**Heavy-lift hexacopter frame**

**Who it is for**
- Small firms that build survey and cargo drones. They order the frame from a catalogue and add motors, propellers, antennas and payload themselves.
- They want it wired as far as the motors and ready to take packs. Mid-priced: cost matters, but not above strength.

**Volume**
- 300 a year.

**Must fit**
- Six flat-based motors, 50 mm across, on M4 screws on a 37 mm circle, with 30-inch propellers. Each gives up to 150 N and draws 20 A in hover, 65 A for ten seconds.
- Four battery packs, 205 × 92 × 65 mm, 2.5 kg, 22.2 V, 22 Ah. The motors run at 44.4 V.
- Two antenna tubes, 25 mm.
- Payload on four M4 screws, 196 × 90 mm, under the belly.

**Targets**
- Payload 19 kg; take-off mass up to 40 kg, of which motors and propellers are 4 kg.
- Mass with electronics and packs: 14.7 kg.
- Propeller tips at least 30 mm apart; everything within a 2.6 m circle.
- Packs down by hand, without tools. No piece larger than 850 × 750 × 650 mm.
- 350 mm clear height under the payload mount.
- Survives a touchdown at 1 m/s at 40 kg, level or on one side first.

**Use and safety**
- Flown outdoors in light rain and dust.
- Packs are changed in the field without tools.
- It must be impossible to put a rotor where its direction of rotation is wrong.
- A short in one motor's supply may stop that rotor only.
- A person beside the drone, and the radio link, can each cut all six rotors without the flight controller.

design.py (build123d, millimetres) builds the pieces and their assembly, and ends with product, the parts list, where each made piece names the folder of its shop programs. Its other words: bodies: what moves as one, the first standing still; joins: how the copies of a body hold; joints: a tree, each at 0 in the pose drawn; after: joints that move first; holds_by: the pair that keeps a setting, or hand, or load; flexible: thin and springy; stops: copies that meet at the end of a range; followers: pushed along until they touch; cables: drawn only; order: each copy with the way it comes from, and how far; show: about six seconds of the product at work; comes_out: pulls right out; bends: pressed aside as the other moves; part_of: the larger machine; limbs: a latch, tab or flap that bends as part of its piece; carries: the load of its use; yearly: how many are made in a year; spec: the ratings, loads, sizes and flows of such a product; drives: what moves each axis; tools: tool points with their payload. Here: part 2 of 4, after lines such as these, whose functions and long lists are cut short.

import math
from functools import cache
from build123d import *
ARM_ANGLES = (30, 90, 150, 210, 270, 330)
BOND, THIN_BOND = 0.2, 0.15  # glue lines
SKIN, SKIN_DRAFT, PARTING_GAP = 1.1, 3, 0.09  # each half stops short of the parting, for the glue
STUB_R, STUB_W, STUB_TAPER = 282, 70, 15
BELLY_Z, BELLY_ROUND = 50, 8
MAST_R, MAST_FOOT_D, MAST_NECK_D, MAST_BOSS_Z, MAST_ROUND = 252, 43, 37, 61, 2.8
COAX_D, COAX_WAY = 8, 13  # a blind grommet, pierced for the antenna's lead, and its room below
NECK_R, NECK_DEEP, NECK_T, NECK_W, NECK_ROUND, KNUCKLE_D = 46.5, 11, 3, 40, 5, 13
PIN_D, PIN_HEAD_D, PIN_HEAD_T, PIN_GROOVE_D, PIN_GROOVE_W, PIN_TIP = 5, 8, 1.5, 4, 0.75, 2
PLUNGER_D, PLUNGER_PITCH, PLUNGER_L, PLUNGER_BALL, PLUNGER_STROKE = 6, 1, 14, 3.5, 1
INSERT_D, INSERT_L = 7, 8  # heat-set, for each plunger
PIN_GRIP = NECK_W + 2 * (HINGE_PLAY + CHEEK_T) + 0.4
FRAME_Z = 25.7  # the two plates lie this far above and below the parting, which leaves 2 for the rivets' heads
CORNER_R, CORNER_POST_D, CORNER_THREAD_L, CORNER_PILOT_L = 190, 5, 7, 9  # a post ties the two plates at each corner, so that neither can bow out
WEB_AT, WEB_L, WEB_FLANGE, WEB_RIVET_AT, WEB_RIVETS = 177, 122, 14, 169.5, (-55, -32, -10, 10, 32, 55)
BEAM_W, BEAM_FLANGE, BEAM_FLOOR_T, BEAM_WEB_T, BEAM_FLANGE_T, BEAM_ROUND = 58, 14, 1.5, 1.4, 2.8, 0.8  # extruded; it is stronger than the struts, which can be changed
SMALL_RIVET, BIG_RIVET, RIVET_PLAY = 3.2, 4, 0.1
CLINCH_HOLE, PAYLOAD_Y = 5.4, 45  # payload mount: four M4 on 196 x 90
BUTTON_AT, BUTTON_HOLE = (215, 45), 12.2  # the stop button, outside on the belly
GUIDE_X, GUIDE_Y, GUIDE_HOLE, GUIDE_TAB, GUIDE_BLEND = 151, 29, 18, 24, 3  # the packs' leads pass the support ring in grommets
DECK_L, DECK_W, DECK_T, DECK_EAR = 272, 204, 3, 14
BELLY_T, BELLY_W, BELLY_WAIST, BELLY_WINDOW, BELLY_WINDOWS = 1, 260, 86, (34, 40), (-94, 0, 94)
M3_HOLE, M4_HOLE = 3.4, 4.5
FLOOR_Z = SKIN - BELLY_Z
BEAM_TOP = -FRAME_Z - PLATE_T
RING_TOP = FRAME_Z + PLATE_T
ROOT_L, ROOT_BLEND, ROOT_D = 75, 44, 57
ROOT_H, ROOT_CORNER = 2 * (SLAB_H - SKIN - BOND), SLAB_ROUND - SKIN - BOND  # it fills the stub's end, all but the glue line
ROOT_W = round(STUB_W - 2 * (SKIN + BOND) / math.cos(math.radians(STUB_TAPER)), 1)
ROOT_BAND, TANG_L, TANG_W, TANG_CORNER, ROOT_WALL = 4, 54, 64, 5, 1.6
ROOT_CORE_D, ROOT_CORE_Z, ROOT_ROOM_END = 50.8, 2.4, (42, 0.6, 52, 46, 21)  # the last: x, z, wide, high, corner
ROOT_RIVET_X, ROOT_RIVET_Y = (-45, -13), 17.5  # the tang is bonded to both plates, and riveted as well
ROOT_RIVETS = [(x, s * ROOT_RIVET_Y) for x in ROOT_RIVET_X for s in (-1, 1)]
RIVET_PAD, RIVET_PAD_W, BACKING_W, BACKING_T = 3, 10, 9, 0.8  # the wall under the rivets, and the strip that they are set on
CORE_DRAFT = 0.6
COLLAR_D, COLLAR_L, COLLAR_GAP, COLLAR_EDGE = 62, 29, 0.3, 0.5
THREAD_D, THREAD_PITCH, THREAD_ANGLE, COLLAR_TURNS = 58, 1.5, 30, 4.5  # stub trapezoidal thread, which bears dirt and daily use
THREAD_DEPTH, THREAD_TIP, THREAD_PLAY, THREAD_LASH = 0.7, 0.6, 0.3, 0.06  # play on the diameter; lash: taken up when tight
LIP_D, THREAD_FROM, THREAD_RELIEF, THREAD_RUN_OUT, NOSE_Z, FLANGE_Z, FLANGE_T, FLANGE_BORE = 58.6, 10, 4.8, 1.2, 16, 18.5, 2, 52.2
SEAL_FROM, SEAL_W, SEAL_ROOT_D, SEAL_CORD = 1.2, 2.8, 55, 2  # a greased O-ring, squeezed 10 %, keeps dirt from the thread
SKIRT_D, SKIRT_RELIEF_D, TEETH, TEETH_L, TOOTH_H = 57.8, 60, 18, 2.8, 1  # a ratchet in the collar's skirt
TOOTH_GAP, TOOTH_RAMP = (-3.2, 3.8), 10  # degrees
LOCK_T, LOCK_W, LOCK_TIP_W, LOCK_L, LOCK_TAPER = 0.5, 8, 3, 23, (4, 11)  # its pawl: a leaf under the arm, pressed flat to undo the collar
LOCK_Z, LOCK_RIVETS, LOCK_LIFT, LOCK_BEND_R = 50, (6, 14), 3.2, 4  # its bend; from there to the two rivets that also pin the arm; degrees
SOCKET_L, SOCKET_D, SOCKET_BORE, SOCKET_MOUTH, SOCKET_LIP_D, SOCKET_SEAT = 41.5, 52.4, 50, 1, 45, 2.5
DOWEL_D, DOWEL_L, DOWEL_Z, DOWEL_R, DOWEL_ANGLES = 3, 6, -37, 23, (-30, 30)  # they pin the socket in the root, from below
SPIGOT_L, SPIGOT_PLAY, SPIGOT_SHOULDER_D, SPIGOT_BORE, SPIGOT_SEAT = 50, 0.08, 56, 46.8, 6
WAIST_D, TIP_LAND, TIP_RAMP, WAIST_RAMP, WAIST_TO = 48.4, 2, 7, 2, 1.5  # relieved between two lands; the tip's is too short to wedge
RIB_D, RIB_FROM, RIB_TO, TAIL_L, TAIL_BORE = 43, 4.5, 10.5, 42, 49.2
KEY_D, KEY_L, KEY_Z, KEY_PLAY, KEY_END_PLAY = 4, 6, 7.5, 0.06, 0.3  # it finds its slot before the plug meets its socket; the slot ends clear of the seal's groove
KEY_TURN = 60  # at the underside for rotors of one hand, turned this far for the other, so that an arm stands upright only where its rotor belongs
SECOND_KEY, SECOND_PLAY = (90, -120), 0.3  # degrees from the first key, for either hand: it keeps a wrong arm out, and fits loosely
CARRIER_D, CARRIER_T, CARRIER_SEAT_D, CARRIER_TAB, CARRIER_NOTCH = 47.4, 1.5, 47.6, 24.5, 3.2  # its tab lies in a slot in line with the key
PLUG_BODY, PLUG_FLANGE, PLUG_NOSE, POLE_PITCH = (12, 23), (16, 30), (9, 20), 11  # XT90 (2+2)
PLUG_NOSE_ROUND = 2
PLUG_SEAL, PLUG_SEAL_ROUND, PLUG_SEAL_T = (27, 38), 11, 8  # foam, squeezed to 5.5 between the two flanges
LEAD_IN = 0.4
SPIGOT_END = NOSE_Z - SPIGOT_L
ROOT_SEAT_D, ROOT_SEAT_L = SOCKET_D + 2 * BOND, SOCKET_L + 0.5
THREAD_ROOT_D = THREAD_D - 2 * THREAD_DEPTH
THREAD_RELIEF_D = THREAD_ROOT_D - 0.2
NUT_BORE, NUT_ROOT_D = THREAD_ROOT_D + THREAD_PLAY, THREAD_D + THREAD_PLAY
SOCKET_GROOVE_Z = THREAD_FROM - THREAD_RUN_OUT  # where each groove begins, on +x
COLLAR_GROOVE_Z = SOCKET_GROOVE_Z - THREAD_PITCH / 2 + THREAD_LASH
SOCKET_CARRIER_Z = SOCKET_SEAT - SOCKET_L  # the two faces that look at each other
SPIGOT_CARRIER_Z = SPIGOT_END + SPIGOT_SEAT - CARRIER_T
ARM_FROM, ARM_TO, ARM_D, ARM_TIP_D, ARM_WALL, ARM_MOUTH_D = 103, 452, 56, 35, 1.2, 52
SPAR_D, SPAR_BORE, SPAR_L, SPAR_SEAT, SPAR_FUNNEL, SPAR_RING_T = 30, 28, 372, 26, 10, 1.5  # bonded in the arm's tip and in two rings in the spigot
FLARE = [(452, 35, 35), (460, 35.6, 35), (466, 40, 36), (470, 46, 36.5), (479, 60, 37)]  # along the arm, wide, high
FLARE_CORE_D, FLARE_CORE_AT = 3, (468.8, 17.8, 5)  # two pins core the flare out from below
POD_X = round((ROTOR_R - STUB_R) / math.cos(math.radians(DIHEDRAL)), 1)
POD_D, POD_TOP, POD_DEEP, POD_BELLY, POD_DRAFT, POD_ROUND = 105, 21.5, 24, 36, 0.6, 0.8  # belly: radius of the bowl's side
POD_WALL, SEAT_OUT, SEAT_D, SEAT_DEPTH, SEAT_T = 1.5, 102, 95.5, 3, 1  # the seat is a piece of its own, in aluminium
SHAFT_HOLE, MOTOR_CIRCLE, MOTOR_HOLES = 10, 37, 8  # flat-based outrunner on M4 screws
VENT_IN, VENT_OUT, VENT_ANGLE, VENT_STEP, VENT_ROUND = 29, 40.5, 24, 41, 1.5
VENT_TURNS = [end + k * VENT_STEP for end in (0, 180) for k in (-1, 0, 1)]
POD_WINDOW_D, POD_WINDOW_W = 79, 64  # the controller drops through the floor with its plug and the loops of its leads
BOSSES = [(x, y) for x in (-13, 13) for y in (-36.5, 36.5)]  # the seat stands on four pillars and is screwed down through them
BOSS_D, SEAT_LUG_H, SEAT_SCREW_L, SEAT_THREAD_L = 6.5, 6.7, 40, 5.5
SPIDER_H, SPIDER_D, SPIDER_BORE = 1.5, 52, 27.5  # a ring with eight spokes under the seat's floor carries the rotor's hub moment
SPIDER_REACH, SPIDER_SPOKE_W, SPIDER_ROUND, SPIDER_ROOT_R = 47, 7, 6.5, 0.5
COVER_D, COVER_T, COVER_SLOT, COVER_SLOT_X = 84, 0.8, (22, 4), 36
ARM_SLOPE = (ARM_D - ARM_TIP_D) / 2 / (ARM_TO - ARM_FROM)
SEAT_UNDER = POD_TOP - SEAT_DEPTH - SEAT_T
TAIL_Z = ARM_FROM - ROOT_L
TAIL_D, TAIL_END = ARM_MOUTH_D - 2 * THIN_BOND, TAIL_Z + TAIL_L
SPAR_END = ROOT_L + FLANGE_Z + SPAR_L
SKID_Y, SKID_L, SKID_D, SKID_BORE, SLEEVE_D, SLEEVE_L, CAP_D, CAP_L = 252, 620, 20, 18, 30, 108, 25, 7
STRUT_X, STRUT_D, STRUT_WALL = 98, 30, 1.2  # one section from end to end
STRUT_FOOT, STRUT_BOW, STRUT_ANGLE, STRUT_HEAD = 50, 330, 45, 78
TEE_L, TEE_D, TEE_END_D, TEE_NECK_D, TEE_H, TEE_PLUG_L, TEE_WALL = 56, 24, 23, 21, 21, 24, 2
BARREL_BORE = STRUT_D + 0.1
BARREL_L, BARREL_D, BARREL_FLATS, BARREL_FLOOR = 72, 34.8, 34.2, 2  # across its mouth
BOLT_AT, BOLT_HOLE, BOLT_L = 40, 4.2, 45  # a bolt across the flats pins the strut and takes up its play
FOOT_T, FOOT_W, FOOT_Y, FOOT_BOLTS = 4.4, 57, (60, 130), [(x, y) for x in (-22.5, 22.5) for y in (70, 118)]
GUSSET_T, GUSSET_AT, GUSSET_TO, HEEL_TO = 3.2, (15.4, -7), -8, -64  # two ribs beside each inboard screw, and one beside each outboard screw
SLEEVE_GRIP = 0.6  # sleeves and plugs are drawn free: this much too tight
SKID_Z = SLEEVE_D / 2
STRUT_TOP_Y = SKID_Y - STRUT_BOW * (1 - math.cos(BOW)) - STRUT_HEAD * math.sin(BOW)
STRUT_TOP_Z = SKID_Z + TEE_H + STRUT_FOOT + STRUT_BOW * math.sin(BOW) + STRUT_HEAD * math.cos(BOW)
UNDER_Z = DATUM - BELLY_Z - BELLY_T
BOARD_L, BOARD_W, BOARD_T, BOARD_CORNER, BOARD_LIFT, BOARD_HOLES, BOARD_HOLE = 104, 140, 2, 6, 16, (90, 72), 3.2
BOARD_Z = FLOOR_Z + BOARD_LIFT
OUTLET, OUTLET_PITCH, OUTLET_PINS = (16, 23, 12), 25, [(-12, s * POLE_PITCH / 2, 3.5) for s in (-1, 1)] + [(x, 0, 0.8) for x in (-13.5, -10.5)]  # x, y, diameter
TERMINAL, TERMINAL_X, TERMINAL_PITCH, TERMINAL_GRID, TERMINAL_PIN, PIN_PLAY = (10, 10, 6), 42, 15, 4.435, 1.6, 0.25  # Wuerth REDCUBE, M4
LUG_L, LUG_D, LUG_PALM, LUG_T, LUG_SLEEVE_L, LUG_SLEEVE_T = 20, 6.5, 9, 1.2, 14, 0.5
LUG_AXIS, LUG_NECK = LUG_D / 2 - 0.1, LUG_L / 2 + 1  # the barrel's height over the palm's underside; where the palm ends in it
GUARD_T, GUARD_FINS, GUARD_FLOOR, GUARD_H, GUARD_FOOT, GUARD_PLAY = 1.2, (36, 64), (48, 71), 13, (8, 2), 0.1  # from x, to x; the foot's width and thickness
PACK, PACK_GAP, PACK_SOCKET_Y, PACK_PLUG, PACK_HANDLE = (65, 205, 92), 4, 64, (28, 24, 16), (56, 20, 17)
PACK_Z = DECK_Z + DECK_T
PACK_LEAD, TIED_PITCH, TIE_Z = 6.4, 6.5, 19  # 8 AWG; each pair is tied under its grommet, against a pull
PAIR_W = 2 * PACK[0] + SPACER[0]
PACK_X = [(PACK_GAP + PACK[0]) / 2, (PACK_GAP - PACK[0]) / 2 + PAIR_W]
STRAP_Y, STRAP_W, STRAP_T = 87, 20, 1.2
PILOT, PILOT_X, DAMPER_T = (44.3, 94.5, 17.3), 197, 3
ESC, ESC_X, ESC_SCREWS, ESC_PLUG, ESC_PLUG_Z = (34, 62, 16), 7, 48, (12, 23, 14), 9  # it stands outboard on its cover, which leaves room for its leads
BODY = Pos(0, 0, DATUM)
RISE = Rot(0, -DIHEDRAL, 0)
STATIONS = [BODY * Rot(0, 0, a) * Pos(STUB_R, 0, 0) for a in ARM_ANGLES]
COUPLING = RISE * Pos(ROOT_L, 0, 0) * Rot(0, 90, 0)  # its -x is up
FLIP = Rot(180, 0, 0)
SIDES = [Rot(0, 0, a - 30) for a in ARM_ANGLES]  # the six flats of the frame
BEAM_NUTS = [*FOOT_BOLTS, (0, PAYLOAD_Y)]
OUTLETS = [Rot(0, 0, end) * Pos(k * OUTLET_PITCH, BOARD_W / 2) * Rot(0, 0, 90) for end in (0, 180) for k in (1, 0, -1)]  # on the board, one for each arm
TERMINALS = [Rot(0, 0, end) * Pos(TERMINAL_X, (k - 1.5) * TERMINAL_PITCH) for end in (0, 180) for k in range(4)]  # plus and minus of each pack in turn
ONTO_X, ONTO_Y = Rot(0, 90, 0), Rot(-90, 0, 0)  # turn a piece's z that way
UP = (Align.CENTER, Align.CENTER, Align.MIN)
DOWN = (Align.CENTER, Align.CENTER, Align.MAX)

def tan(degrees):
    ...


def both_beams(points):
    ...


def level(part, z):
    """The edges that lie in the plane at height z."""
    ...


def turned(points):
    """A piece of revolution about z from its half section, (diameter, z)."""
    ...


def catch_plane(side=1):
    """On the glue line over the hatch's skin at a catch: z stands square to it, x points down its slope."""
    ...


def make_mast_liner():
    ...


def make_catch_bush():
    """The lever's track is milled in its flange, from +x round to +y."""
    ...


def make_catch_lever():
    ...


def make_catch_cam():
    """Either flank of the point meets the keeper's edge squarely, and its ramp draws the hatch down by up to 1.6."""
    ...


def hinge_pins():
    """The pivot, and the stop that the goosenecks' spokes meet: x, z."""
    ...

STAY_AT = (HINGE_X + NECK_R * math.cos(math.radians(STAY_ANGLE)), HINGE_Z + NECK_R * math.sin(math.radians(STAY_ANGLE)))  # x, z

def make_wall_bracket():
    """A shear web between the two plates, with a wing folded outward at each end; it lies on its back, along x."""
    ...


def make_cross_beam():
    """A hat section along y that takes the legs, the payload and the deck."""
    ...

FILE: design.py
def make_belly_plate():
    with BuildPart() as plate:
        with BuildSketch() as plan:
            Rectangle(2 * STRUT_X, BELLY_WAIST)
            with GridLocations(2 * STRUT_X, 0, 2, 1):
                Rectangle(BEAM_W, BELLY_W)
            fillet(plan.vertices(), 8)
            with Locations(*both_beams(BEAM_NUTS)):
                Circle(M4_HOLE / 2, mode=Mode.SUBTRACT)
            with GridLocations(*BOARD_HOLES, 2, 2):
                Circle(M3_HOLE / 2, mode=Mode.SUBTRACT)
            RectangleRounded(STRUT_X + 30, BOARD_HOLES[1] - 12, 8, mode=Mode.SUBTRACT)
            with Locations(*[(s * STRUT_X, y) for s in (-1, 1) for y in BELLY_WINDOWS]):
                RectangleRounded(*BELLY_WINDOW, 8, mode=Mode.SUBTRACT)
        extrude(amount=BELLY_T)
    return plate.part


# ---------------------------------------------------------------- arms

def along_arm(x):
    """A plane across the rising axis of the arm."""
    return Plane(RISE * Plane.YZ.offset(x).location)


def radial(angle, z, r=0):
    """In the coupling, so many degrees from the underside; its z points away from the axis."""
    return Rot(0, 0, angle) * Pos(r, 0, z) * ONTO_X


def drafted(wide, high, corner, draft=CORE_DRAFT):
    """A rounded rectangle whose sides lean in from the mould's parting."""
    top = wide / 2 - high / 2 * tan(draft)
    with BuildSketch() as section:
        Polygon((wide / 2, 0), (top, high / 2), (-top, high / 2), (-wide / 2, 0), (-top, -high / 2), (top, -high / 2), align=None)
        fillet([v for v in section.vertices() if abs(v.Y) > 1], corner)
    return Plane.YZ * section.face()


def root_outside():
    """A rounded rectangle at the stub's end that runs out into a circle on the arm's axis."""
    band, inner = (Pos(-x, 0, 0) * drafted(ROOT_W + 2 * x * tan(STUB_TAPER), ROOT_H, ROOT_CORNER, SKIN_DRAFT) for x in (0, ROOT_BAND))
    box = band.outer_wire().order_edges()
    turns = [[(edge @ t).normalized() * ROOT_D / 2 for t in (0, 0.5, 1)] for edge in box]
    ring = Wire([Edge.make_three_point_arc(*[along_arm(ROOT_BLEND).from_local_coords((p.Y, p.Z)) for p in arc]) for arc in turns])
    with BuildPart() as root:
        add(Solid.make_loft([Wire(box), ring]))
        extrude(Face(ring), ROOT_L - ROOT_BLEND, dir=along_arm(0).z_dir)
        loft([inner, band])  # the shell is bonded on this band
        extrude(drafted(TANG_W, 2 * FRAME_Z, TANG_CORNER), TANG_L, dir=(-1, 0, 0))
    return root.part


def root_bore(past=0):
    """As moulded, along x; the seat of the socket is milled out of it."""
    with BuildPart() as bore:
        with Locations((ROOT_L + past, 0, ROOT_CORE_Z)):
            Cone(ROOT_CORE_D / 2 - (ROOT_L - 2) * tan(CORE_DRAFT), ROOT_CORE_D / 2 + past * tan(CORE_DRAFT), ROOT_L - 2 + past, rotation=(0, 90, 0), align=DOWN)
    return bore.part


def rivet_pad(x, y):
    """On the drafted face of an upper pad inside the tang."""
    return Pos(x, y, FRAME_Z - RIVET_PAD + (ROOT_RIVET_X[1] - x) * tan(CORE_DRAFT)) * Rot(0, CORE_DRAFT, 0)


def root_room(past=0):
    """The hollow of the tang, which runs on under the corners, less the pads for the rivets."""
    wide, high = TANG_W - 2 * ROOT_WALL - 1, 2 * (FRAME_Z - ROOT_WALL)
    x1, z1, *end = ROOT_ROOM_END
    with BuildPart() as room:
        for x in (-TANG_L - past, 4):
            with BuildSketch(Plane.YZ.offset(x)):
                grow = 2 * (ROOT_RIVET_X[1] - x) * tan(CORE_DRAFT)
                RectangleRounded(wide + grow, high + grow, TANG_CORNER - 1)
        with BuildSketch(Plane.YZ.offset(x1)):
            with Locations((0, z1)):
                RectangleRounded(*end)
        loft(ruled=True)
        with Locations(*[turn * rivet_pad(0, y) for turn in (Rot(), FLIP) for y in (-ROOT_RIVET_Y, ROOT_RIVET_Y)]):
            with Locations(*[Pos(0, s * RIVET_PAD_W / 4) * Rot(0, 0, s * CORE_DRAFT) for s in (-1, 1)]):
                Box(3 * TANG_L, RIVET_PAD_W / 2 + 2, 2 * RIVET_PAD, align=UP, mode=Mode.SUBTRACT)
    return room.part


def make_arm_root():
    with BuildPart() as root:
        add(root_outside())
        add([root_bore(3), root_room(1)], mode=Mode.SUBTRACT)
        with Locations(COUPLING * Pos(0, 0, -ROOT_SEAT_L)):
            Cylinder(ROOT_SEAT_D / 2, ROOT_SEAT_L + 1, align=UP, mode=Mode.SUBTRACT)
        with Locations(*ROOT_RIVETS):
            Cylinder((BIG_RIVET + RIVET_PLAY) / 2, ROOT_H, mode=Mode.SUBTRACT)
        with Locations((MAST_R - STUB_R, 0)):
            Cylinder(COAX_WAY / 2, ROOT_H, align=UP, mode=Mode.SUBTRACT)
        with Locations(*[COUPLING * radial(a, DOWEL_Z) for a in DOWEL_ANGLES]):
            Cylinder(DOWEL_D / 2, ROOT_D, align=UP, mode=Mode.SUBTRACT)
    return root.part


def make_backing_strip():
    span = ROOT_RIVET_X[1] - ROOT_RIVET_X[0]
    with BuildPart() as strip:
        with BuildSketch():
            SlotCenterToCenter(span, BACKING_W)
            with GridLocations(span, 0, 2, 1):
                Circle((BIG_RIVET + RIVET_PLAY) / 2, mode=Mode.SUBTRACT)
        extrude(amount=BACKING_T)
    return strip.part


def thread_groove(root_d, mouth_d, start, turns):
    """The turns of a right-handed groove, which reaches a little past the face that it is cut in."""
    depth = 1.4 * (mouth_d - root_d) / 2
    flare = abs(depth) * tan(THREAD_ANGLE / 2)
    with BuildPart() as groove:
        with BuildLine():
            Helix(THREAD_PITCH, THREAD_PITCH, root_d / 2)
        with BuildSketch(Plane.XZ):
            half = [(root_d / 2, THREAD_TIP / 2), (root_d / 2 + depth, THREAD_TIP / 2 + flare)]
            Polygon(*half, *[(r, -z) for r, z in half[::-1]], align=None)
        sweep(is_frenet=True)
    return [Pos(0, 0, start + k * THREAD_PITCH) * groove.part for k in range(turns)]


def socket_sections():
    """Outside and inside, from the inner end outward: diameter, z."""
    c, relief = LEAD_IN, THREAD_RELIEF_D
    outside = [(SOCKET_D - 2 * c, -SOCKET_L), (SOCKET_D, c - SOCKET_L), (SOCKET_D, 0), (THREAD_D, 0), (THREAD_D, SEAL_FROM), (SEAL_ROOT_D, SEAL_FROM),
               (SEAL_ROOT_D, SEAL_FROM + SEAL_W), (THREAD_D, SEAL_FROM + SEAL_W), (THREAD_D, THREAD_FROM - THREAD_RELIEF), (relief, THREAD_FROM - THREAD_RELIEF),
               (relief, THREAD_FROM), (THREAD_D, THREAD_FROM), (THREAD_D, NOSE_Z - 1), (THREAD_D - 2, NOSE_Z)]
    inside = [(CARRIER_SEAT_D, -SOCKET_L), (CARRIER_SEAT_D, SOCKET_CARRIER_Z), (SOCKET_LIP_D, SOCKET_CARRIER_Z), (SOCKET_LIP_D, SPIGOT_END - 1),
              (SOCKET_BORE, SPIGOT_END - 1), (SOCKET_BORE, NOSE_Z - 2 * SOCKET_MOUTH), (SOCKET_BORE + 2 * SOCKET_MOUTH, NOSE_Z)]
    return outside, inside


SLOT_W, TAB_FLOOR = KEY_D + KEY_PLAY, CARRIER_SEAT_D / 2 - 0.5
KEY_HOLE, DOWEL_HOLE = KEY_D - 0.03, DOWEL_D - 0.03
DOWEL_HOLES = sorted({a - turn for a in DOWEL_ANGLES for turn in (0, KEY_TURN)})  # for either hand


def key_slot(mouth, end, floor, width=SLOT_W):
    """Milled along the coupling on its +x side, from an open end to the middle of its round end."""
    with BuildPart() as slot:
        with BuildSketch(Plane.YZ.offset(floor)):
            with Locations((0, mouth)):
                SlotCenterToCenter(2 * abs(end - mouth), width, rotation=90)
        extrude(amount=THREAD_D / 2)
    return slot.part


def make_socket(second):
    """For rotors of one hand; second is the angle of its second key."""
    outside, inside = socket_sections()
    with BuildPart() as socket:
        add(turned(outside + inside[::-1]))
        for turn in thread_groove(THREAD_ROOT_D, THREAD_D, SOCKET_GROOVE_Z, 6):
            add(turn, mode=Mode.SUBTRACT)
        add([key_slot(NOSE_Z, KEY_Z - KEY_END_PLAY, 0), key_slot(-SOCKET_L, SOCKET_CARRIER_Z, TAB_FLOOR)], mode=Mode.SUBTRACT)
        add(Rot(0, 0, second) * key_slot(NOSE_Z, KEY_Z - KEY_END_PLAY, TAB_FLOOR, KEY_D + SECOND_PLAY), mode=Mode.SUBTRACT)
        with Locations(*[radial(a, DOWEL_Z) for a in DOWEL_HOLES]):
            Cylinder(DOWEL_HOLE / 2, SOCKET_D, align=UP, mode=Mode.SUBTRACT)
    return socket.part


def arm_d(x):
    return ARM_D - 2 * (x - ARM_FROM) * ARM_SLOPE


def spigot_sections():
    """Outside and inside, from the plug's end outward: diameter, z."""
    c, d, land, seat = LEAD_IN, SOCKET_BORE - SPIGOT_PLAY, SPIGOT_END + 1 + TIP_LAND, SPIGOT_END + SPIGOT_SEAT
    outside = [(d - 2 * c, SPIGOT_END), (d, SPIGOT_END + 1), (d, land), (WAIST_D, land + TIP_RAMP), (WAIST_D, WAIST_TO - WAIST_RAMP), (d, WAIST_TO), (d, NOSE_Z),
               (SPIGOT_SHOULDER_D, NOSE_Z), (SPIGOT_SHOULDER_D, FLANGE_Z), (TAIL_D, FLANGE_Z), (TAIL_D, TAIL_Z),
               (arm_d(ARM_FROM + TAIL_L) - 2 * (ARM_WALL + THIN_BOND), TAIL_END)]
    inside = [(CARRIER_SEAT_D, SPIGOT_END), (CARRIER_SEAT_D, seat), (SPIGOT_BORE, seat), (SPIGOT_BORE, RIB_FROM), (RIB_D, RIB_FROM), (RIB_D, RIB_TO),
              (SPIGOT_BORE, RIB_TO + 2), (SPIGOT_BORE, FLANGE_Z), (TAIL_BORE, FLANGE_Z), (TAIL_BORE, TAIL_END)]
    return outside, inside


# On the arm's underside at the lock's bend, in the coupling: x runs along the skin toward the collar, z stands out of it
LOCK = Pos(arm_d(ROOT_L + LOCK_Z) / 2, 0, LOCK_Z) * Rot(0, 90 - math.degrees(math.atan(ARM_SLOPE)), 0)
ARM_RIVETS = [LOCK * Pos(-x, 0, 0) for x in LOCK_RIVETS]
TAIL_HOLES = [Rot(0, 0, -turn) * at for turn in (0, KEY_TURN) for at in ARM_RIVETS]  # for either hand


def make_spigot():
    outside, inside = spigot_sections()
    with BuildPart() as spigot:
        add(turned(outside + inside[::-1]))
        add(key_slot(SPIGOT_END, SPIGOT_END + SPIGOT_SEAT, TAB_FLOOR), mode=Mode.SUBTRACT)
        with Locations(*[radial(a, KEY_Z) for a in (0, *SECOND_KEY)]):  # for either hand
            Cylinder(KEY_HOLE / 2, THREAD_D, align=UP, mode=Mode.SUBTRACT)
        with Locations(*TAIL_HOLES):
            Cylinder((SMALL_RIVET + RIVET_PLAY) / 2, 10, mode=Mode.SUBTRACT)
    return spigot.part


def collar_sections():
    """Outside and inside, from the lip outward: diameter, z."""
    c, e, end = LEAD_IN, COLLAR_EDGE, COLLAR_GAP + COLLAR_L
    outside = [(COLLAR_D - 2 * e, COLLAR_GAP), (COLLAR_D, COLLAR_GAP + e), (COLLAR_D, end - e), (COLLAR_D - 2 * e, end)]
    inside = [(LIP_D + 2 * c, COLLAR_GAP), (LIP_D, COLLAR_GAP + 1), (LIP_D, THREAD_FROM - 0.5), (NUT_BORE, THREAD_FROM + 0.3), (NUT_BORE, NOSE_Z - 0.5),
              (LIP_D, NOSE_Z - 0.5), (LIP_D, FLANGE_Z), (FLANGE_BORE, FLANGE_Z), (FLANGE_BORE, FLANGE_Z + FLANGE_T),
              (SKIRT_RELIEF_D, FLANGE_Z + FLANGE_T), (SKIRT_RELIEF_D, end - TEETH_L), (SKIRT_D, end - TEETH_L), (SKIRT_D, end)]
    return outside, inside


def ratchet():
    """The outline inside the teeth: their steep flanks meet the lock when the collar turns loose, their ramps click over it as it tightens."""
    tip, root = SKIRT_D / 2, SKIRT_D / 2 + TOOTH_H
    tooth = [(tip, TOOTH_GAP[0]), (root, TOOTH_GAP[0]), (root, TOOTH_GAP[1]), (tip, TOOTH_GAP[1] + TOOTH_RAMP)]
    return [tuple(Vector(r, 0).rotate(Axis.Z, a + k * 360 / TEETH))[:2] for k in range(TEETH) for r, a in tooth]


def make_collar():
    outside, inside = collar_sections()
    with BuildPart() as collar:
        add(turned(outside + inside[::-1]))
        with BuildSketch(Plane.XY.offset(COLLAR_GAP + COLLAR_L)):
            Polygon(*ratchet(), align=None)
        extrude(amount=-TEETH_L, mode=Mode.SUBTRACT)
        for turn in thread_groove(NUT_ROOT_D, NUT_BORE, COLLAR_GROOVE_Z, 6):
            add(turn, mode=Mode.SUBTRACT)
    return collar.part


def lock_outline():
    """The leaf in the flat, its bend at x = 0."""
    half = [(-LOCK_RIVETS[1] - LOCK_W / 2, LOCK_W / 2), (LOCK_L - LOCK_TAPER[1], LOCK_W / 2), (LOCK_L - LOCK_TAPER[0], LOCK_TIP_W / 2), (LOCK_L, LOCK_TIP_W / 2)]
    with BuildSketch() as leaf:
        Polygon(*[(x, -y) for x, y in half], *half[::-1], align=None)
        fillet(leaf.vertices().group_by(Axis.X)[0], LOCK_W / 4)
        with Locations(*[(-x, 0) for x in LOCK_RIVETS]):
            Circle((SMALL_RIVET + RIVET_PLAY) / 2, mode=Mode.SUBTRACT)
    return leaf.sketch


def make_collar_lock():
    with BuildPart() as lock:
        with BuildSketch(Plane.XZ) as side:
            under = [(-2 * LOCK_L, 0), (0, 0), (2 * LOCK_L, 2 * LOCK_L * tan(LOCK_LIFT))]
            Polygon(*under, *[(x, z + LOCK_T) for x, z in under[::-1]], align=None)
            fillet(side.vertices().filter_by_position(Axis.X, -1, 1), LOCK_BEND_R)
        extrude(amount=LOCK_W, both=True)
        extrude(lock_outline(), LOCK_W, both=True, mode=Mode.INTERSECT)
    return lock.part


def make_carrier():
    with BuildPart() as carrier:
        with BuildSketch():
            Circle(CARRIER_D / 2)
            Rectangle(CARRIER_TAB, KEY_D - 0.1, align=(Align.MIN, Align.CENTER))
            with Locations(*[(CARRIER_TAB, s * (KEY_D - 0.1 + CARRIER_NOTCH) / 2) for s in (-1, 1)]):
                SlotCenterToCenter(CARRIER_NOTCH, CARRIER_NOTCH, mode=Mode.SUBTRACT)
            RectangleRounded(PLUG_BODY[0] + BOND, PLUG_BODY[1] + BOND, 2, mode=Mode.SUBTRACT)
        extrude(amount=CARRIER_T)
    return carrier.part


def make_spar_ring():
    return make_ring(TAIL_BORE - BOND, SPAR_D + BOND, SPAR_RING_T)


def make_plug_seal():
    with BuildPart() as seal:
        with BuildSketch():
            RectangleRounded(*PLUG_SEAL, PLUG_SEAL_ROUND)
            RectangleRounded(*PLUG_NOSE, PLUG_NOSE_ROUND, mode=Mode.SUBTRACT)
        extrude(amount=PLUG_SEAL_T)
    return seal.part


def bowl(wall=0):
    """The pod about its own axis, from its floor to its rim; wall gives the inner face."""
    top = POD_TOP + wall
    radius, floor, arc = POD_D / 2 - wall, wall - POD_DEEP, POD_BELLY - wall
    lean = tan(CORE_DRAFT) if wall else -tan(POD_DRAFT)
    with BuildPart() as pod:
        with BuildSketch(Plane.XZ):
            with BuildLine():
                foot = (radius - arc + math.sqrt(arc**2 - floor**2), floor)
                RadiusArc((radius, 0), foot, arc)
                Polyline(foot, (0, floor), (0, top), (radius + top * lean, top), (radius, 0))
            make_face()
        revolve(axis=Axis.Z)
    return pod.part


def arm_outside():
    """The tapered tube, flaring into the pod."""
    with BuildPart() as arm:
        add(Pos(POD_X, 0, 0) * bowl())
        fillet(level(arm.part, POD_TOP), POD_ROUND)
        with Locations(Plane.YZ.offset(ARM_FROM).location):
            Cone(ARM_D / 2, ARM_TIP_D / 2, ARM_TO - ARM_FROM, align=UP)
        for x, wide, high in FLARE:
            with BuildSketch(Plane.YZ.offset(x)):
                Ellipse(wide / 2, high / 2)
        loft()
    return arm.part


def arm_bore(past=0):
    """From its mouth: the spigot's seat, the thin skin, and the spar's seat with its funnel and shoulder."""
    tail, seat, spar = ARM_FROM + TAIL_L, SPAR_END - SPAR_SEAT, SPAR_D + BOND
    skin_at = [(arm_d(x) - 2 * ARM_WALL, x) for x in (tail, seat - SPAR_FUNNEL)]
    mouth = ARM_MOUTH_D + past * (ARM_MOUTH_D - skin_at[0][0]) / TAIL_L
    with BuildPart() as bore:
        with Locations(ONTO_X):
            add(turned([(0, ARM_FROM - past), (mouth, ARM_FROM - past), *skin_at, (spar + 2 * SPAR_SEAT * tan(CORE_DRAFT), seat), (spar, SPAR_END),
                        (SPAR_BORE, SPAR_END), (SPAR_BORE - 1, FLARE[-1][0]), (0, FLARE[-1][0])]))
    return bore.part


def seat_holes():
    with BuildSketch() as holes:
        Circle(SHAFT_HOLE / 2)
        with PolarLocations(MOTOR_CIRCLE / 2, MOTOR_HOLES):
            Circle(M4_HOLE / 2)
    return holes.sketch


def pod_vent():
    with BuildSketch() as vent:
        Circle(VENT_OUT)
        Circle(VENT_IN, mode=Mode.SUBTRACT)
        Polygon((0, 0), *[(POD_D, s * POD_D * tan(VENT_ANGLE / 2)) for s in (-1, 1)], align=None, mode=Mode.INTERSECT)
        fillet(vent.vertices(), VENT_ROUND)
    return vent.face()


PILLAR_TOP = SEAT_UNDER - SEAT_LUG_H


def pod_room():
    """The hollow of the pod, open at the top and through its floor, less the pillars for the seat."""
    high = PILLAR_TOP + POD_DEEP
    with BuildPart() as room:
        add(bowl(POD_WALL))
        with Locations(*[(x, y, -POD_DEEP) for x, y in BOSSES]):
            Cone(BOSS_D / 2 + high * tan(CORE_DRAFT), BOSS_D / 2, high, align=UP, mode=Mode.SUBTRACT)
            Cone(M3_HOLE / 2 - 0.1, M3_HOLE / 2 - 0.1 + high * tan(CORE_DRAFT), high, align=UP)
        with BuildSketch(Plane.XY.offset(-POD_DEEP)):
            Circle(POD_WINDOW_D / 2)
            Rectangle(POD_WINDOW_D + 1, POD_WINDOW_W, mode=Mode.INTERSECT)
        extrude(amount=POD_WALL)
    return room.part.solid().moved(Pos(POD_X, 0, 0))


def flare_cores():
    x, y, top = FLARE_CORE_AT
    with BuildPart() as pins:
        with Locations((x, -y, top), (x, y, top)):
            Cone(FLARE_CORE_D / 2 + (top + POD_DEEP) * tan(CORE_DRAFT), FLARE_CORE_D / 2, top + POD_DEEP, align=DOWN)
    return pins.part


def make_arm():
    with BuildPart() as arm:
        add(arm_outside())
        add([arm_bore(1), pod_room(), flare_cores()], mode=Mode.SUBTRACT)
        with Locations(*[RISE.inverse() * COUPLING * at for at in ARM_RIVETS]):
            Cylinder((SMALL_RIVET + RIVET_PLAY) / 2, 10, mode=Mode.SUBTRACT)
    return arm.part


def seat_spider():
    """A ring under the motor's screws, with a spoke between each two vents and one to each lug."""
    with BuildSketch() as spider:
        Circle(SPIDER_D / 2)
        for side in (-1, 1):
            SlotOverall(2 * SPIDER_REACH, SPIDER_SPOKE_W, rotation=side * VENT_STEP / 2)
        for lug in BOSSES[:2]:
            SlotCenterPoint((0, 0), lug, BOSS_D)
        fillet(spider.vertices().filter_by(lambda v: math.hypot(v.X, v.Y) < SPIDER_D / 2 + 1 and abs(v.Y) > 1), SPIDER_ROUND)
        Circle(SPIDER_BORE / 2, mode=Mode.SUBTRACT)
    return spider.face()


def make_motor_seat():
    """A rimmed plate, ribbed below, on four lugs with blind threads; z = 0 is the plate's underside."""
    with BuildPart() as seat:
        Cylinder(SEAT_OUT / 2, SEAT_T + SEAT_DEPTH, align=UP)
        with Locations((0, 0, SEAT_T)):
            Cylinder(SEAT_D / 2, SEAT_DEPTH, align=UP, mode=Mode.SUBTRACT)
        extrude(seat_spider(), amount=SPIDER_H, dir=(0, 0, -1))
        fillet(seat.edges(Select.LAST).group_by(Axis.Z)[-1], SPIDER_ROOT_R)
        with BuildSketch(Plane.XY.offset(-SPIDER_H)):
            add([seat_holes(), *[Rot(0, 0, turn) * pod_vent() for turn in VENT_TURNS]])
        extrude(amount=SPIDER_H + SEAT_T, mode=Mode.SUBTRACT)
        with Locations(*[(x, y, -SEAT_LUG_H) for x, y in BOSSES]):
            Cylinder(BOSS_D / 2, SEAT_LUG_H - SPIDER_H, align=UP)
            Cylinder(1.5, SEAT_THREAD_L, align=UP, mode=Mode.SUBTRACT)
            Cylinder(1.25, SEAT_THREAD_L + 1, align=UP, mode=Mode.SUBTRACT)
    return seat.part


def make_pod_cover():
    """Carries and cools the speed controller; the slots drain the pod."""
    with BuildPart() as cover:
        with BuildSketch():
            Circle(COVER_D / 2)
            with Locations(*BOSSES, *[(ESC_X, s * ESC_SCREWS / 2) for s in (-1, 1)]):
                Circle(M3_HOLE / 2, mode=Mode.SUBTRACT)
            with Locations((-COVER_SLOT_X, 0), (COVER_SLOT_X, 0)):
                SlotOverall(*COVER_SLOT, rotation=90, mode=Mode.SUBTRACT)
        extrude(amount=COVER_T)
    return cover.part


# ---------------------------------------------------------------- legs

def make_strut():
    """Stands on its lower end and bows inboard, toward -y."""
    with BuildPart() as strut:
        with BuildLine(Plane.YZ):
            foot = Line((0, 0), (0, STRUT_FOOT))
            bow = CenterArc((-STRUT_BOW, STRUT_FOOT), STRUT_BOW, 0, STRUT_ANGLE)
            PolarLine(bow @ 1, STRUT_HEAD, 90 + STRUT_ANGLE)
        with BuildSketch():
            Circle(STRUT_D / 2)
            Circle(STRUT_D / 2 - STRUT_WALL, mode=Mode.SUBTRACT)
        sweep()
        with Locations(Pos(0, -SKID_Y, -SKID_Z - TEE_H) * STRUT_TOP * STRUT_BOLT):
            Cylinder(BOLT_HOLE / 2, 2 * STRUT_D, mode=Mode.SUBTRACT)
    return strut.part


TEE_PLUG_D = STRUT_D - 2 * STRUT_WALL - BOND

def tee_outside():
    with BuildPart() as tee:
        with BuildSketch():
            with BuildLine():
                ThreePointArc((-TEE_L / 2, TEE_END_D / 2), (0, TEE_D / 2), (TEE_L / 2, TEE_END_D / 2))
                Polyline((TEE_L / 2, TEE_END_D / 2), (TEE_L / 2, 0), (-TEE_L / 2, 0), (-TEE_L / 2, TEE_END_D / 2))
            make_face()
        revolve(axis=Axis.X)
        Cone(TEE_NECK_D / 2, STRUT_D / 2, TEE_H, align=UP)
        fillet([e for e in tee.edges(Select.NEW) if e.geom_type == GeomType.BSPLINE], 3)
        with Locations((0, 0, TEE_H)):
            Cylinder(TEE_PLUG_D / 2, TEE_PLUG_L, align=UP)
        chamfer(tee.faces().sort_by(Axis.Z)[-1].edges(), LEAD_IN)
    return tee.part


def tee_bore(past=0):
    """One half of the seat of the skid."""
    radius, length = (SKID_D + BOND) / 2, TEE_L / 2 + past
    with BuildPart() as bore:
        Cone(radius, radius + length * tan(CORE_DRAFT), length, rotation=(0, 90, 0), align=UP)
    return bore.part


def tee_room(past=0):
    mouth, top = TEE_PLUG_D - 2 * TEE_WALL, TEE_H + TEE_PLUG_L + past
    return turned([(0, 0), (TEE_NECK_D - 2 * TEE_WALL, 0), (mouth - 2 * TEE_PLUG_L * tan(CORE_DRAFT), TEE_H - 2), (mouth + 2 * past * tan(CORE_DRAFT), top), (0, top)])


def make_skid_tee():
    with BuildPart() as tee:
        add(tee_outside())
        add([tee_bore(1), Rot(0, 0, 180) * tee_bore(1), tee_room(1)], mode=Mode.SUBTRACT)
    return tee.part


STRUT_TOP = Pos(0, STRUT_TOP_Y, STRUT_TOP_Z) * Rot(STRUT_ANGLE, 0, 0)  # z runs up the strut's axis, y up and outboard
STRUT_BOLT = Pos(0, 0, -BOLT_AT) * ONTO_X  # across the strut, where it doesn't bend
BELLY = STRUT_TOP.inverse() * Pos(0, 0, UNDER_Z)  # the belly plate's underside, seen from there


def gusset(plane, corners):
    """A rib on that plane; it thins downward, for the draft."""
    lean = [(u, v, GUSSET_T / 2 + (v - GUSSET_TO) * tan(CORE_DRAFT)) for u, v in corners]
    return Solid.make_loft([Wire.make_polygon([plane.from_local_coords((u, v, s * w)) for u, v, w in lean]) for s in (-1, 1)], ruled=True)


def leg_socket_outside():
    """About the strut's upper end: a closed barrel with two flats, under a slanting, ribbed foot."""
    (y0, z0), (y1, z1) = ((p.Y, p.Z) for p in ((BELLY * Pos(0, y, 0)).position for y in FOOT_Y))
    with BuildPart() as socket:
        with BuildSketch(Plane.XY.offset(z1 - 10)):
            with Locations((0, (y0 + y1) / 2)):
                RectangleRounded(FOOT_W - 1, y1 - y0, 3)
        extrude(amount=z0 - z1 + 20, taper=-CORE_DRAFT)
        split(bisect_by=Plane(BELLY).offset(-FOOT_T))
        with BuildSketch(Plane.XY.offset(-BARREL_L)):
            Circle(BARREL_D / 2)
            Rectangle(BARREL_FLATS, 2 * BARREL_D, mode=Mode.INTERSECT)
        extrude(amount=BARREL_L + z0, taper=-CORE_DRAFT)
        top, heel = z0 - FOOT_T, z1 - FOOT_T
        for side in (-1, 1):
            x, y = side * GUSSET_AT[0], GUSSET_AT[1]
            add(gusset(Plane.YZ.offset(x), [(y, top), (y0 + 1, top), (y0 + 1, top - FOOT_T), (y, GUSSET_TO)]))
            add(gusset(Plane.XZ.offset(-y), [(x, top), (side * (FOOT_W / 2 - 1), top), (side * (FOOT_W / 2 - 1), top - 4 * FOOT_T), (x, GUSSET_TO)]))
            add(gusset(Plane.YZ.offset(x), [(0, top), (y1 - 1, top), (y1 - 1, heel - FOOT_T), (0, HEEL_TO)]))
        split(bisect_by=Plane(BELLY), keep=Keep.BOTTOM)
    return socket.part


def leg_socket_bore(past=0):
    """As moulded; the seat of the strut is milled out of it."""
    radius = BARREL_BORE / 2 - 0.8
    with BuildPart() as bore:
        Cone(radius + (BARREL_L + past) * tan(CORE_DRAFT), radius, BARREL_L + past, align=DOWN)
    return bore.part


def leg_socket_room():
    """Hollow behind the floor that the strut stands on."""
    high = (BELLY * Pos(0, FOOT_Y[0], 0)).position.Z
    with BuildPart() as room:
        with Locations((0, 0, BARREL_FLOOR)):
            Cone(STRUT_D / 2, STRUT_D / 2 + high * tan(CORE_DRAFT), high, align=UP)
    return room.part


def make_leg_socket():
    with BuildPart() as socket:
        add(leg_socket_outside())
        add(leg_socket_room(), mode=Mode.SUBTRACT)
        Cylinder(BARREL_BORE / 2, BARREL_L, align=DOWN, mode=Mode.SUBTRACT)
        with Locations(*[BELLY * Pos(x, y, 0) for x, y in FOOT_BOLTS]):
            Cylinder(M4_HOLE / 2, 2 * FOOT_T + 2, mode=Mode.SUBTRACT)
        with Locations(STRUT_BOLT):
            Cylinder(BOLT_HOLE / 2, 2 * BARREL_D, mode=Mode.SUBTRACT)
    return socket.part


def terminal_pins():
    return [(i * TERMINAL_GRID, j * TERMINAL_GRID) for i in (-1, 0, 1) for j in (-1, 0, 1) if i or j]


def make_board():
    with BuildPart() as board:
        with BuildSketch():
            RectangleRounded(BOARD_L, BOARD_W, BOARD_CORNER)
            with GridLocations(*BOARD_HOLES, 2, 2):
                Circle(BOARD_HOLE / 2, mode=Mode.SUBTRACT)
            for x, y, d in OUTLET_PINS:
                with Locations(*[outlet * Pos(x, y) for outlet in OUTLETS]):
                    Circle((d + PIN_PLAY) / 2, mode=Mode.SUBTRACT)
            with Locations(*TERMINALS):
                Circle(4.3 / 2, mode=Mode.SUBTRACT)
                with Locations(*terminal_pins()):
                    Circle((TERMINAL_PIN + PIN_PLAY) / 2, mode=Mode.SUBTRACT)
        extrude(amount=BOARD_T)
    return board.part


def make_lug_guard():
    """Stands on the board under two of its screws: a floor between the lugs and the cross beam, and a fin on each side of every pole."""
    floor, outer, screw = BEAM_TOP - BOARD_Z - BOARD_T + GUARD_PLAY, 2 * TERMINAL_PITCH, (BOARD_HOLES[0] / 2, BOARD_HOLES[1] / 2)
    (fin_from, fin_to), (floor_from, floor_to) = GUARD_FINS, GUARD_FLOOR
    with BuildPart() as guard:
        with BuildSketch(*[Plane.XZ.offset(k * TERMINAL_PITCH) for k in range(-2, 3)]) as fin:
            Polygon((fin_from, 0), (BOARD_L / 2, 0), (BOARD_L / 2, floor), (fin_to, floor), (fin_to, GUARD_H), (fin_from, GUARD_H), align=None)
            fillet(fin.vertices().group_by(Axis.Y)[-1], 3)
        extrude(amount=GUARD_T / 2, both=True)
        with Locations((floor_from, 0, floor)):
            Box(floor_to - floor_from, 2 * outer + GUARD_T, GUARD_T, align=(Align.MIN, Align.CENTER, Align.MIN))
        with BuildSketch():
            with Locations(screw):
                Circle(GUARD_FOOT[0] / 2)
                Rectangle(GUARD_FOOT[0], screw[1] - outer, align=(Align.CENTER, Align.MAX))
                Circle(M3_HOLE / 2, mode=Mode.SUBTRACT)
            mirror(about=Plane.XZ)
        extrude(amount=GUARD_FOOT[1], dir=(0, 0, 1))
    return guard.part


# ---------------------------------------------------------------- bought parts

def make_screw(d, length, head_d, head_h, key=0, dome=0.7):
    """A button, pan or cap head on z = 0, the shank toward -z."""
    with BuildPart() as screw:
        Cylinder(head_d / 2, head_h, align=UP)
        fillet(screw.faces().sort_by(Axis.Z)[-1].edges(), dome * head_h)
        Cylinder(d / 2, length, align=DOWN)
        if key:
            with BuildSketch(Plane.XY.offset(head_h)):
                RegularPolygon(key / 2, 6, major_radius=False)
            extrude(amount=-0.6 * head_h, mode=Mode.SUBTRACT)
    return screw.part


def make_rivet(d, grip):
    """A dome-head blind rivet as set, the head on z = 0."""
    head, bulb = 2.05 * d, 1.45 * d
    return turned([(0, 0.33 * d), (0.6 * head, 0.29 * d), (head, 0.12 * d), (head, 0), (d, 0), (d, -grip), (bulb, -grip - 0.1), (bulb, -grip - 0.6 * d), (d, -grip - d), (0, -grip - d)])


def make_ring(outside, bore, length):
    with BuildPart() as ring:
        Cylinder(outside / 2, length, align=UP)
        Hole(bore / 2)
    return ring.part


def make_o_ring(bore, cord):
    with BuildPart() as ring:
        Torus((bore + cord) / 2, cord / 2)
    return ring.part


def make_hexagon(flats, bore, length):
    with BuildPart() as nut:
        with BuildSketch():
            RegularPolygon(flats / 2, 6, major_radius=False)
            Circle(bore / 2, mode=Mode.SUBTRACT)
        extrude(amount=length)
    return nut.part


def make_clinch_nut():
    return turned([(4, -0.9), (CLINCH_HOLE, -0.9), (CLINCH_HOLE, 0), (7.9, 0), (7.9, 2), (4, 2)])


def make_insert():
    return turned([(PLUNGER_D, -INSERT_L), (INSERT_D, -INSERT_L), (INSERT_D, 0), (PLUNGER_D, 0)])


def make_dowel(d, length):
    with BuildPart() as dowel:
        Cylinder(d / 2, length, align=UP)
        chamfer(dowel.edges().filter_by(GeomType.CIRCLE), d / 10)
    return dowel.part


def make_plunger():
    """Its nose on z = 0, the slot at its back."""
    radius = PLUNGER_BALL / 2
    lip = 0.12 * radius
    with BuildPart() as body:
        Cylinder(PLUNGER_D / 2, PLUNGER_L, align=DOWN)
        chamfer(body.edges().filter_by(GeomType.CIRCLE), 0.08 * PLUNGER_D)
        Cylinder(math.sqrt(radius**2 - (radius - PLUNGER_STROKE - lip) ** 2) + 0.02, lip, align=DOWN, mode=Mode.SUBTRACT)
        with Locations((0, 0, -lip)):
            Cylinder(radius + 0.05, 0.6 * PLUNGER_L, align=DOWN, mode=Mode.SUBTRACT)
        with Locations((0, 0, -PLUNGER_L)):
            Box(2 * PLUNGER_D, 1, 1.2, align=UP, mode=Mode.SUBTRACT)
    return body.part


def make_plunger_ball():
    with BuildPart() as ball:
        with Locations((0, 0, PLUNGER_STROKE)):
            Sphere(PLUNGER_BALL / 2, align=DOWN)
    return ball.part


def make_hinge_pin():
    groove, end = -PIN_GRIP - PIN_GROOVE_W, -PIN_GRIP - PIN_GROOVE_W - PIN_TIP
    return turned([(0, end), (PIN_D - 2 * LEAD_IN, end), (PIN_D, end + LEAD_IN), (PIN_D, groove), (PIN_GROOVE_D, groove), (PIN_GROOVE_D, -PIN_GRIP),
                   (PIN_D, -PIN_GRIP), (PIN_D, 0), (PIN_HEAD_D, 0), (PIN_HEAD_D, PIN_HEAD_T), (0, PIN_HEAD_T)])


def make_e_clip():
    with BuildPart() as clip:
        add(make_ring(9, PIN_GROOVE_D, 0.7))
        Box(9, 3.3, 2, align=(Align.MIN, Align.CENTER, Align.CENTER), mode=Mode.SUBTRACT)
    return clip.part


def make_grommet(hole, bore, outside, flange, skin=0):
    """For a 1.5 mm panel whose top lies on z = 0; a skin closes the bore."""
    with BuildPart() as grommet:
        with Locations((0, 0, flange / 2), (0, 0, -1.5 - flange / 2)):
            Cylinder(outside / 2, flange)
        fillet(grommet.edges().filter_by(GeomType.CIRCLE), 0.4 * flange)
        Cylinder(hole / 2, 1.5, align=DOWN)
        with Locations((0, 0, flange - skin)):
            Cylinder(bore / 2, 2 * flange + 1.5, align=DOWN, mode=Mode.SUBTRACT)
    return grommet.part


def make_cable_tie():
    """Drawn tight round a pair of pack leads that run along z."""
    with BuildPart() as tie:
        with BuildSketch():
            SlotCenterToCenter(TIED_PITCH, PACK_LEAD + 2, rotation=90)
            SlotCenterToCenter(TIED_PITCH, PACK_LEAD, rotation=90, mode=Mode.SUBTRACT)
        extrude(amount=1.25, both=True)
        with Locations((PACK_LEAD / 2, 0, 0)):
            Box(3.6, 5, 4.7, align=(Align.MIN, Align.CENTER, Align.CENTER))
    return tie.part


def make_skid_cap():
    with BuildPart() as cap:
        Cylinder(CAP_D / 2, CAP_L, align=UP)
        fillet(cap.faces().sort_by(Axis.Z)[-1].edges(), CAP_L - 2)
        Cylinder((SKID_BORE + SLEEVE_GRIP) / 2, 2 * CAP_L, align=DOWN)
        Cylinder(SKID_BORE / 2 - 2, 2 * CAP_L, align=DOWN, mode=Mode.SUBTRACT)
    return cap.part


def make_sleeve():
    with BuildPart() as sleeve:
        add(make_ring(SLEEVE_D, SKID_D - SLEEVE_GRIP, SLEEVE_L))
        fillet(sleeve.edges().filter_by(GeomType.CIRCLE).group_by(SortBy.RADIUS)[-1], 2)
    return sleeve.part


CONTACTS = [(0, -POLE_PITCH / 2, 4.5), (0, POLE_PITCH / 2, 4.5), (-2.5, 0, 1), (2.5, 0, 1)]  # x, y, diameter
PLUG_GAP = SPIGOT_CARRIER_Z - SOCKET_CARRIER_Z
PLUG_FLANGE_T, PLUG_DEPTH, SOCKET_BACK, PLUG_BACK, CUP_L = 2, 10, 6, 11, 4


def plug_half(back):
    """Flange on z = 0, body and solder cups behind it."""
    with BuildPart() as half:
        with BuildSketch():
            RectangleRounded(*PLUG_FLANGE, 3)
        extrude(amount=PLUG_FLANGE_T)
        with BuildSketch():
            RectangleRounded(*PLUG_BODY, 2)
        extrude(amount=-back)
        for x, y, d in CONTACTS:
            with Locations((x, y, -back)):
                Cylinder(d / 2 + 0.3, CUP_L, align=DOWN)
    return half.part


def make_arm_socket():
    tip = PLUG_GAP - PLUG_FLANGE_T + PLUG_DEPTH - 0.5
    with BuildPart() as socket:
        add(plug_half(SOCKET_BACK))
        with BuildSketch():
            RectangleRounded(*PLUG_NOSE, PLUG_NOSE_ROUND)
        extrude(amount=tip)
        chamfer(socket.faces().sort_by(Axis.Z)[-1].edges(), LEAD_IN)
        for x, y, d in CONTACTS:
            with Locations((x, y, tip)):
                Cylinder(d / 2, PLUG_DEPTH, align=DOWN, mode=Mode.SUBTRACT)
    return socket.part


def make_arm_plug():
    floor = PLUG_FLANGE_T - PLUG_DEPTH
    with BuildPart() as plug:
        add(plug_half(PLUG_BACK))
        with BuildSketch(Plane.XY.offset(floor)):
            RectangleRounded(PLUG_NOSE[0] + 0.4, PLUG_NOSE[1] + 0.4, PLUG_NOSE_ROUND)
        extrude(amount=PLUG_DEPTH, mode=Mode.SUBTRACT)
        for x, y, d in CONTACTS:
            with Locations((x, y, floor)):
                Cylinder(d / 2 - 0.02, PLUG_DEPTH - 1, align=UP)
    return plug.part


def make_case(size, corner):
    with BuildPart() as case:
        Box(*size, align=UP)
        fillet(case.edges().filter_by(Axis.Z), corner)
        chamfer(case.faces().sort_by(Axis.Z)[-1].edges(), 1)
    return case.part


def make_speed_controller():
    """Supply and signal plug in at -x; the motor's three bullet plugs come down through the vents, one by one, and plug in at +x."""
    with BuildPart() as esc:
        add(make_case(ESC, 4))
        with Locations((-ESC[0] / 2, 0, ESC_PLUG_Z)):
            Box(*PLUG_NOSE, PLUG_DEPTH, rotation=(0, 90, 0), align=UP, mode=Mode.SUBTRACT)
        with Locations((ESC[0] / 2, 0, ESC[2] / 2)):
            Box(16, 22, ESC[2] - 4)
            with Locations(*[(4, y, ESC[2] / 2) for y in (-7, 0, 7)]):
                Cylinder(2, 12, align=DOWN, mode=Mode.SUBTRACT)
        with GridLocations(0, ESC_SCREWS, 1, 2):
            Cylinder(1.5, 7, align=UP, mode=Mode.SUBTRACT)
    return esc.part


def make_flight_controller():
    with BuildPart() as pilot:
        add(make_case(PILOT, 3))
        with Locations((0, 0, PILOT[2])):
            with GridLocations(11, 66, 3, 2):  # ports for payload, telemetry and satellite receivers
                Box(5, 14, 8, mode=Mode.SUBTRACT)
    return pilot.part


def make_pad(x, y, z):
    with BuildPart() as pad:
        Box(x, y, z, align=UP)
    return pad.part


PACK_NOSE = (25, 12, 12)


def make_pack():
    """With a lifting strap across its top."""
    wide, broad, high = PACK_HANDLE
    with BuildPart() as pack:
        Box(*PACK, align=UP)
        fillet(pack.edges().filter_by(Axis.Y), 4)
        with BuildSketch(Plane.XZ):
            with Locations((0, PACK[2])):
                RectangleRounded(wide, 2 * high, high / 2)
                RectangleRounded(wide - 2 * STRAP_T, 2 * (high - STRAP_T), high / 2 - STRAP_T, mode=Mode.SUBTRACT)
        extrude(amount=broad / 2, both=True)
        with Locations((0, -PACK_SOCKET_Y, PACK[2])):
            Box(*PACK_NOSE, align=DOWN, mode=Mode.SUBTRACT)
    return pack.part


def make_outlet():
    """A right-angle socket on the board's edge, its mouth toward +x."""
    with BuildPart() as outlet:
        Box(*OUTLET, align=(Align.MAX, Align.CENTER, Align.MIN))
        with Locations((0, 0, OUTLET[2] / 2)):
            Box(*PLUG_NOSE, PLUG_DEPTH, rotation=(0, 90, 0), align=DOWN, mode=Mode.SUBTRACT)
        for x, y, d in OUTLET_PINS:
            with Locations((x, y)):
                Cylinder(d / 2, BOARD_T + 1, align=DOWN)
    return outlet.part


def make_terminal():
    with BuildPart() as terminal:
        Box(*TERMINAL, align=UP)
        Hole(2)
        with Locations(*terminal_pins()):
            Box(TERMINAL[0] - 2 * TERMINAL_GRID, TERMINAL[0] - 2 * TERMINAL_GRID, BOARD_T + 0.5, align=DOWN)
    return terminal.part


def make_lug():
    """Its palm on z = 0, the crimped barrel toward +x."""
    with BuildPart() as lug:
        with BuildSketch():
            Circle(LUG_PALM / 2)
            Rectangle(LUG_NECK, LUG_D, align=(Align.MIN, Align.CENTER))
            Circle(4.3 / 2, mode=Mode.SUBTRACT)
        extrude(amount=LUG_T)
        with Locations((LUG_L, 0, LUG_AXIS)):
            Cylinder(LUG_D / 2, LUG_L / 2, rotation=(0, 90, 0), align=DOWN)
    return lug.part


def make_cable_plug(body, nose):
    with BuildPart() as plug:
        add(make_case(body, 3))
        Box(nose[0] + 0.04, *nose[1:], align=DOWN)
    return plug.part


def make_strap():
    """Round two packs and the deck under them."""
    with BuildPart() as strap:
        for grow, mode in ((STRAP_T, Mode.ADD), (0, Mode.SUBTRACT)):
            with BuildSketch(Plane.XZ) as loop:
                with Locations((0, -grow)):
                    Rectangle(PAIR_W + 2 * grow, PACK[2] + DECK_T + 2 * grow, align=(Align.CENTER, Align.MIN))
                fillet(loop.vertices().group_by(Axis.Y)[-1], 4 + grow)
            extrude(amount=STRAP_W / 2, both=True, mode=mode)
    return strap.part


SWITCH_D, SWITCH_THREAD_L, SWITCH_DEPTH, SWITCH_HEAD_D, SWITCH_HEAD_H = 12, 12, 18, 14, 1.5
SWITCH_CAP_D, SWITCH_TRAVEL, SWITCH_TAB_X, SWITCH_TAB_L, SWITCH_NUT, SWITCH_PANEL = 9, 1.5, 2.5, 5, (14, 3), 2


def make_switch_body():
    tabs = [(s * SWITCH_TAB_X, 0, -SWITCH_DEPTH) for s in (-1, 1)]
    with BuildPart() as body:
        Cylinder(SWITCH_HEAD_D / 2, SWITCH_HEAD_H, align=UP)
        chamfer(body.edges().sort_by(Axis.Z)[-1], 0.8)
        Cylinder(SWITCH_D / 2, SWITCH_THREAD_L, align=DOWN)
        Cylinder(SWITCH_D / 2 - 1, SWITCH_DEPTH, align=DOWN)
        with Locations(*tabs):
            Box(0.5, 2.2, SWITCH_TAB_L, align=DOWN)
            with Locations((0, 0, 2 - SWITCH_TAB_L)):
                Cylinder(0.6, 1, rotation=(0, 90, 0), mode=Mode.SUBTRACT)
        with Locations((0, 0, SWITCH_HEAD_H - 2.6 - SWITCH_TRAVEL)):
            Cylinder(SWITCH_CAP_D / 2 + 0.1, 9, align=UP, mode=Mode.SUBTRACT)
    return body.part


def make_switch_cap():
    with BuildPart() as cap:
        with Locations((0, 0, SWITCH_HEAD_H - 2.5)):
            Cylinder(SWITCH_CAP_D / 2, 2.8, align=UP)
        fillet(cap.edges().sort_by(Axis.Z)[-1], 0.25)
    return cap.part


def make_switch_nut():
    with BuildPart() as nut:
        with BuildSketch(Plane.XY.offset(-SWITCH_PANEL)):
            RegularPolygon(SWITCH_NUT[0] / 2, 6, major_radius=False)
            Circle(SWITCH_D / 2 + 0.04, mode=Mode.SUBTRACT)
        extrude(amount=-SWITCH_NUT[1])
    return nut.part


def make_board_post(flats=5.5):
    with BuildPart() as post:
        Cylinder(0.59 * flats, BOARD_LIFT, align=UP)
        chamfer(post.edges().filter_by(GeomType.CIRCLE), 0.08 * flats)
        with BuildSketch():
            RegularPolygon(flats / 2, 6, major_radius=False, rotation=30)
            Circle(1.5, mode=Mode.SUBTRACT)
        extrude(amount=BOARD_LIFT, mode=Mode.INTERSECT)
    return post.part


# ---------------------------------------------------------------- assembly

AXES = [s * COUPLING for s in STATIONS]
JOINTS = [axis * Rot(0, 0, KEY_TURN * (k % 2)) for k, axis in enumerate(AXES)]
PODS = [s * RISE * Pos(POD_X, 0, 0) for s in STATIONS]
COVERS = [pod * Pos(0, 0, -POD_DEEP - COVER_T) for pod in PODS]
BEAMS = [BODY * Rot(0, 0, a) * Pos(STRUT_X, 0, FLOOR_Z) for a in (0, 180)]
LEGS = [Rot(0, 0, a) * Pos(x, 0, 0) for a in (0, 180) for x in (-STRUT_X, STRUT_X)]
SKIDS = [Rot(0, 0, a) * Pos(0, SKID_Y, SKID_Z) for a in (0, 180)]
SKID_ENDS = [skid * Rot(0, a, 0) * Pos(0, 0, SKID_L / 2) for skid in SKIDS for a in (-90, 90)]
BOLTS = [leg * STRUT_TOP * STRUT_BOLT for leg in LEGS]
BOLT_FACE = BARREL_FLATS / 2 + (BARREL_L - BOLT_AT + 4.5) * tan(CORE_DRAFT)
CORNERS = [BODY * Rot(0, 0, a) * Pos(CORNER_R, 0, 0) for a in ARM_ANGLES]
PACKS = [BODY * Rot(0, 0, end) * Pos(x, 0, PACK_Z) * Rot(0, 0, turn) for end in (0, 180) for x, turn in zip(PACK_X, (0, 180))]
PACK_PLUGS = [pack * Pos(0, -PACK_SOCKET_Y, PACK[2]) for pack in PACKS]
BOARD_POSTS = [(sx * BOARD_HOLES[0] / 2, sy * BOARD_HOLES[1] / 2) for sx in (-1, 1) for sy in (-1, 1)]
HINGE_PINS = [BODY * Pos(x, PIN_GRIP / 2 - 0.2, z) * ONTO_Y for x, z in hinge_pins()]
WEB_SPOTS = {(k, t): BODY * side * Pos(WEB_RIVET_AT, t, 0) for k, side in enumerate(SIDES) for t in WEB_RIVETS}
HINGE_SPOTS = [(3, t) for t in WEB_RIVETS[2:4]]  # these rivets hold the hinge as well,
BEAM_SPOTS = [(1, WEB_RIVETS[0]), (2, WEB_RIVETS[-1]), (4, WEB_RIVETS[0]), (5, WEB_RIVETS[-1])]  # and below, these a cross beam
LEAD_WAYS = [BODY * Rot(0, 0, end) * Pos(GUIDE_X, s * GUIDE_Y, 0) for end in (0, 180) for s in (-1, 1)]
BUTTON = BODY * Pos(*BUTTON_AT, -BELLY_Z) * FLIP
ON_BOARD = BODY * Pos(0, 0, BOARD_Z + BOARD_T)
BOARD_PLUGS = [ON_BOARD * outlet * Pos(0, 0, OUTLET[2] / 2) for outlet in OUTLETS]
LUGS = [ON_BOARD * terminal * Pos(0, 0, TERMINAL[2]) for terminal in TERMINALS]
ON_SHELF = BODY * Pos(PILOT_X, 0, RING_TOP)
TANG_FACES = [s * turn for turn in (FLIP, Rot()) for s in STATIONS]
STAYS = [BODY * Pos(STAY_AT[0], s * NECK_W / 2, STAY_AT[1]) * Rot(s * 90, 0, 0) for s in (-1, 1)]  # on each gooseneck's outer face; z points into it
CATCHES = [BODY * catch_plane(s).location for s in (-1, 1)]

if __name__ == "__main__":
    root, spigot, collar, carrier, arm = make_arm_root(), make_spigot(), make_collar(), make_carrier(), make_arm()
    left_socket, right_socket = (make_socket(second) for second in SECOND_KEY)
    web, beam, strut, tee, leg_socket = make_wall_bracket(), make_cross_beam(), make_strut(), make_skid_tee(), make_leg_socket()
    liner, bush, lever, cam, pin = make_mast_liner(), make_catch_bush(), make_catch_lever(), make_catch_cam(), make_hinge_pin()
    seat, cover, esc, spar, spar_ring = make_motor_seat(), make_pod_cover(), make_speed_controller(), make_ring(SPAR_D, SPAR_BORE, SPAR_L), make_spar_ring()
    arm_socket, arm_plug, lock, backing = make_arm_socket(), make_arm_plug(), make_collar_lock(), make_backing_strip()
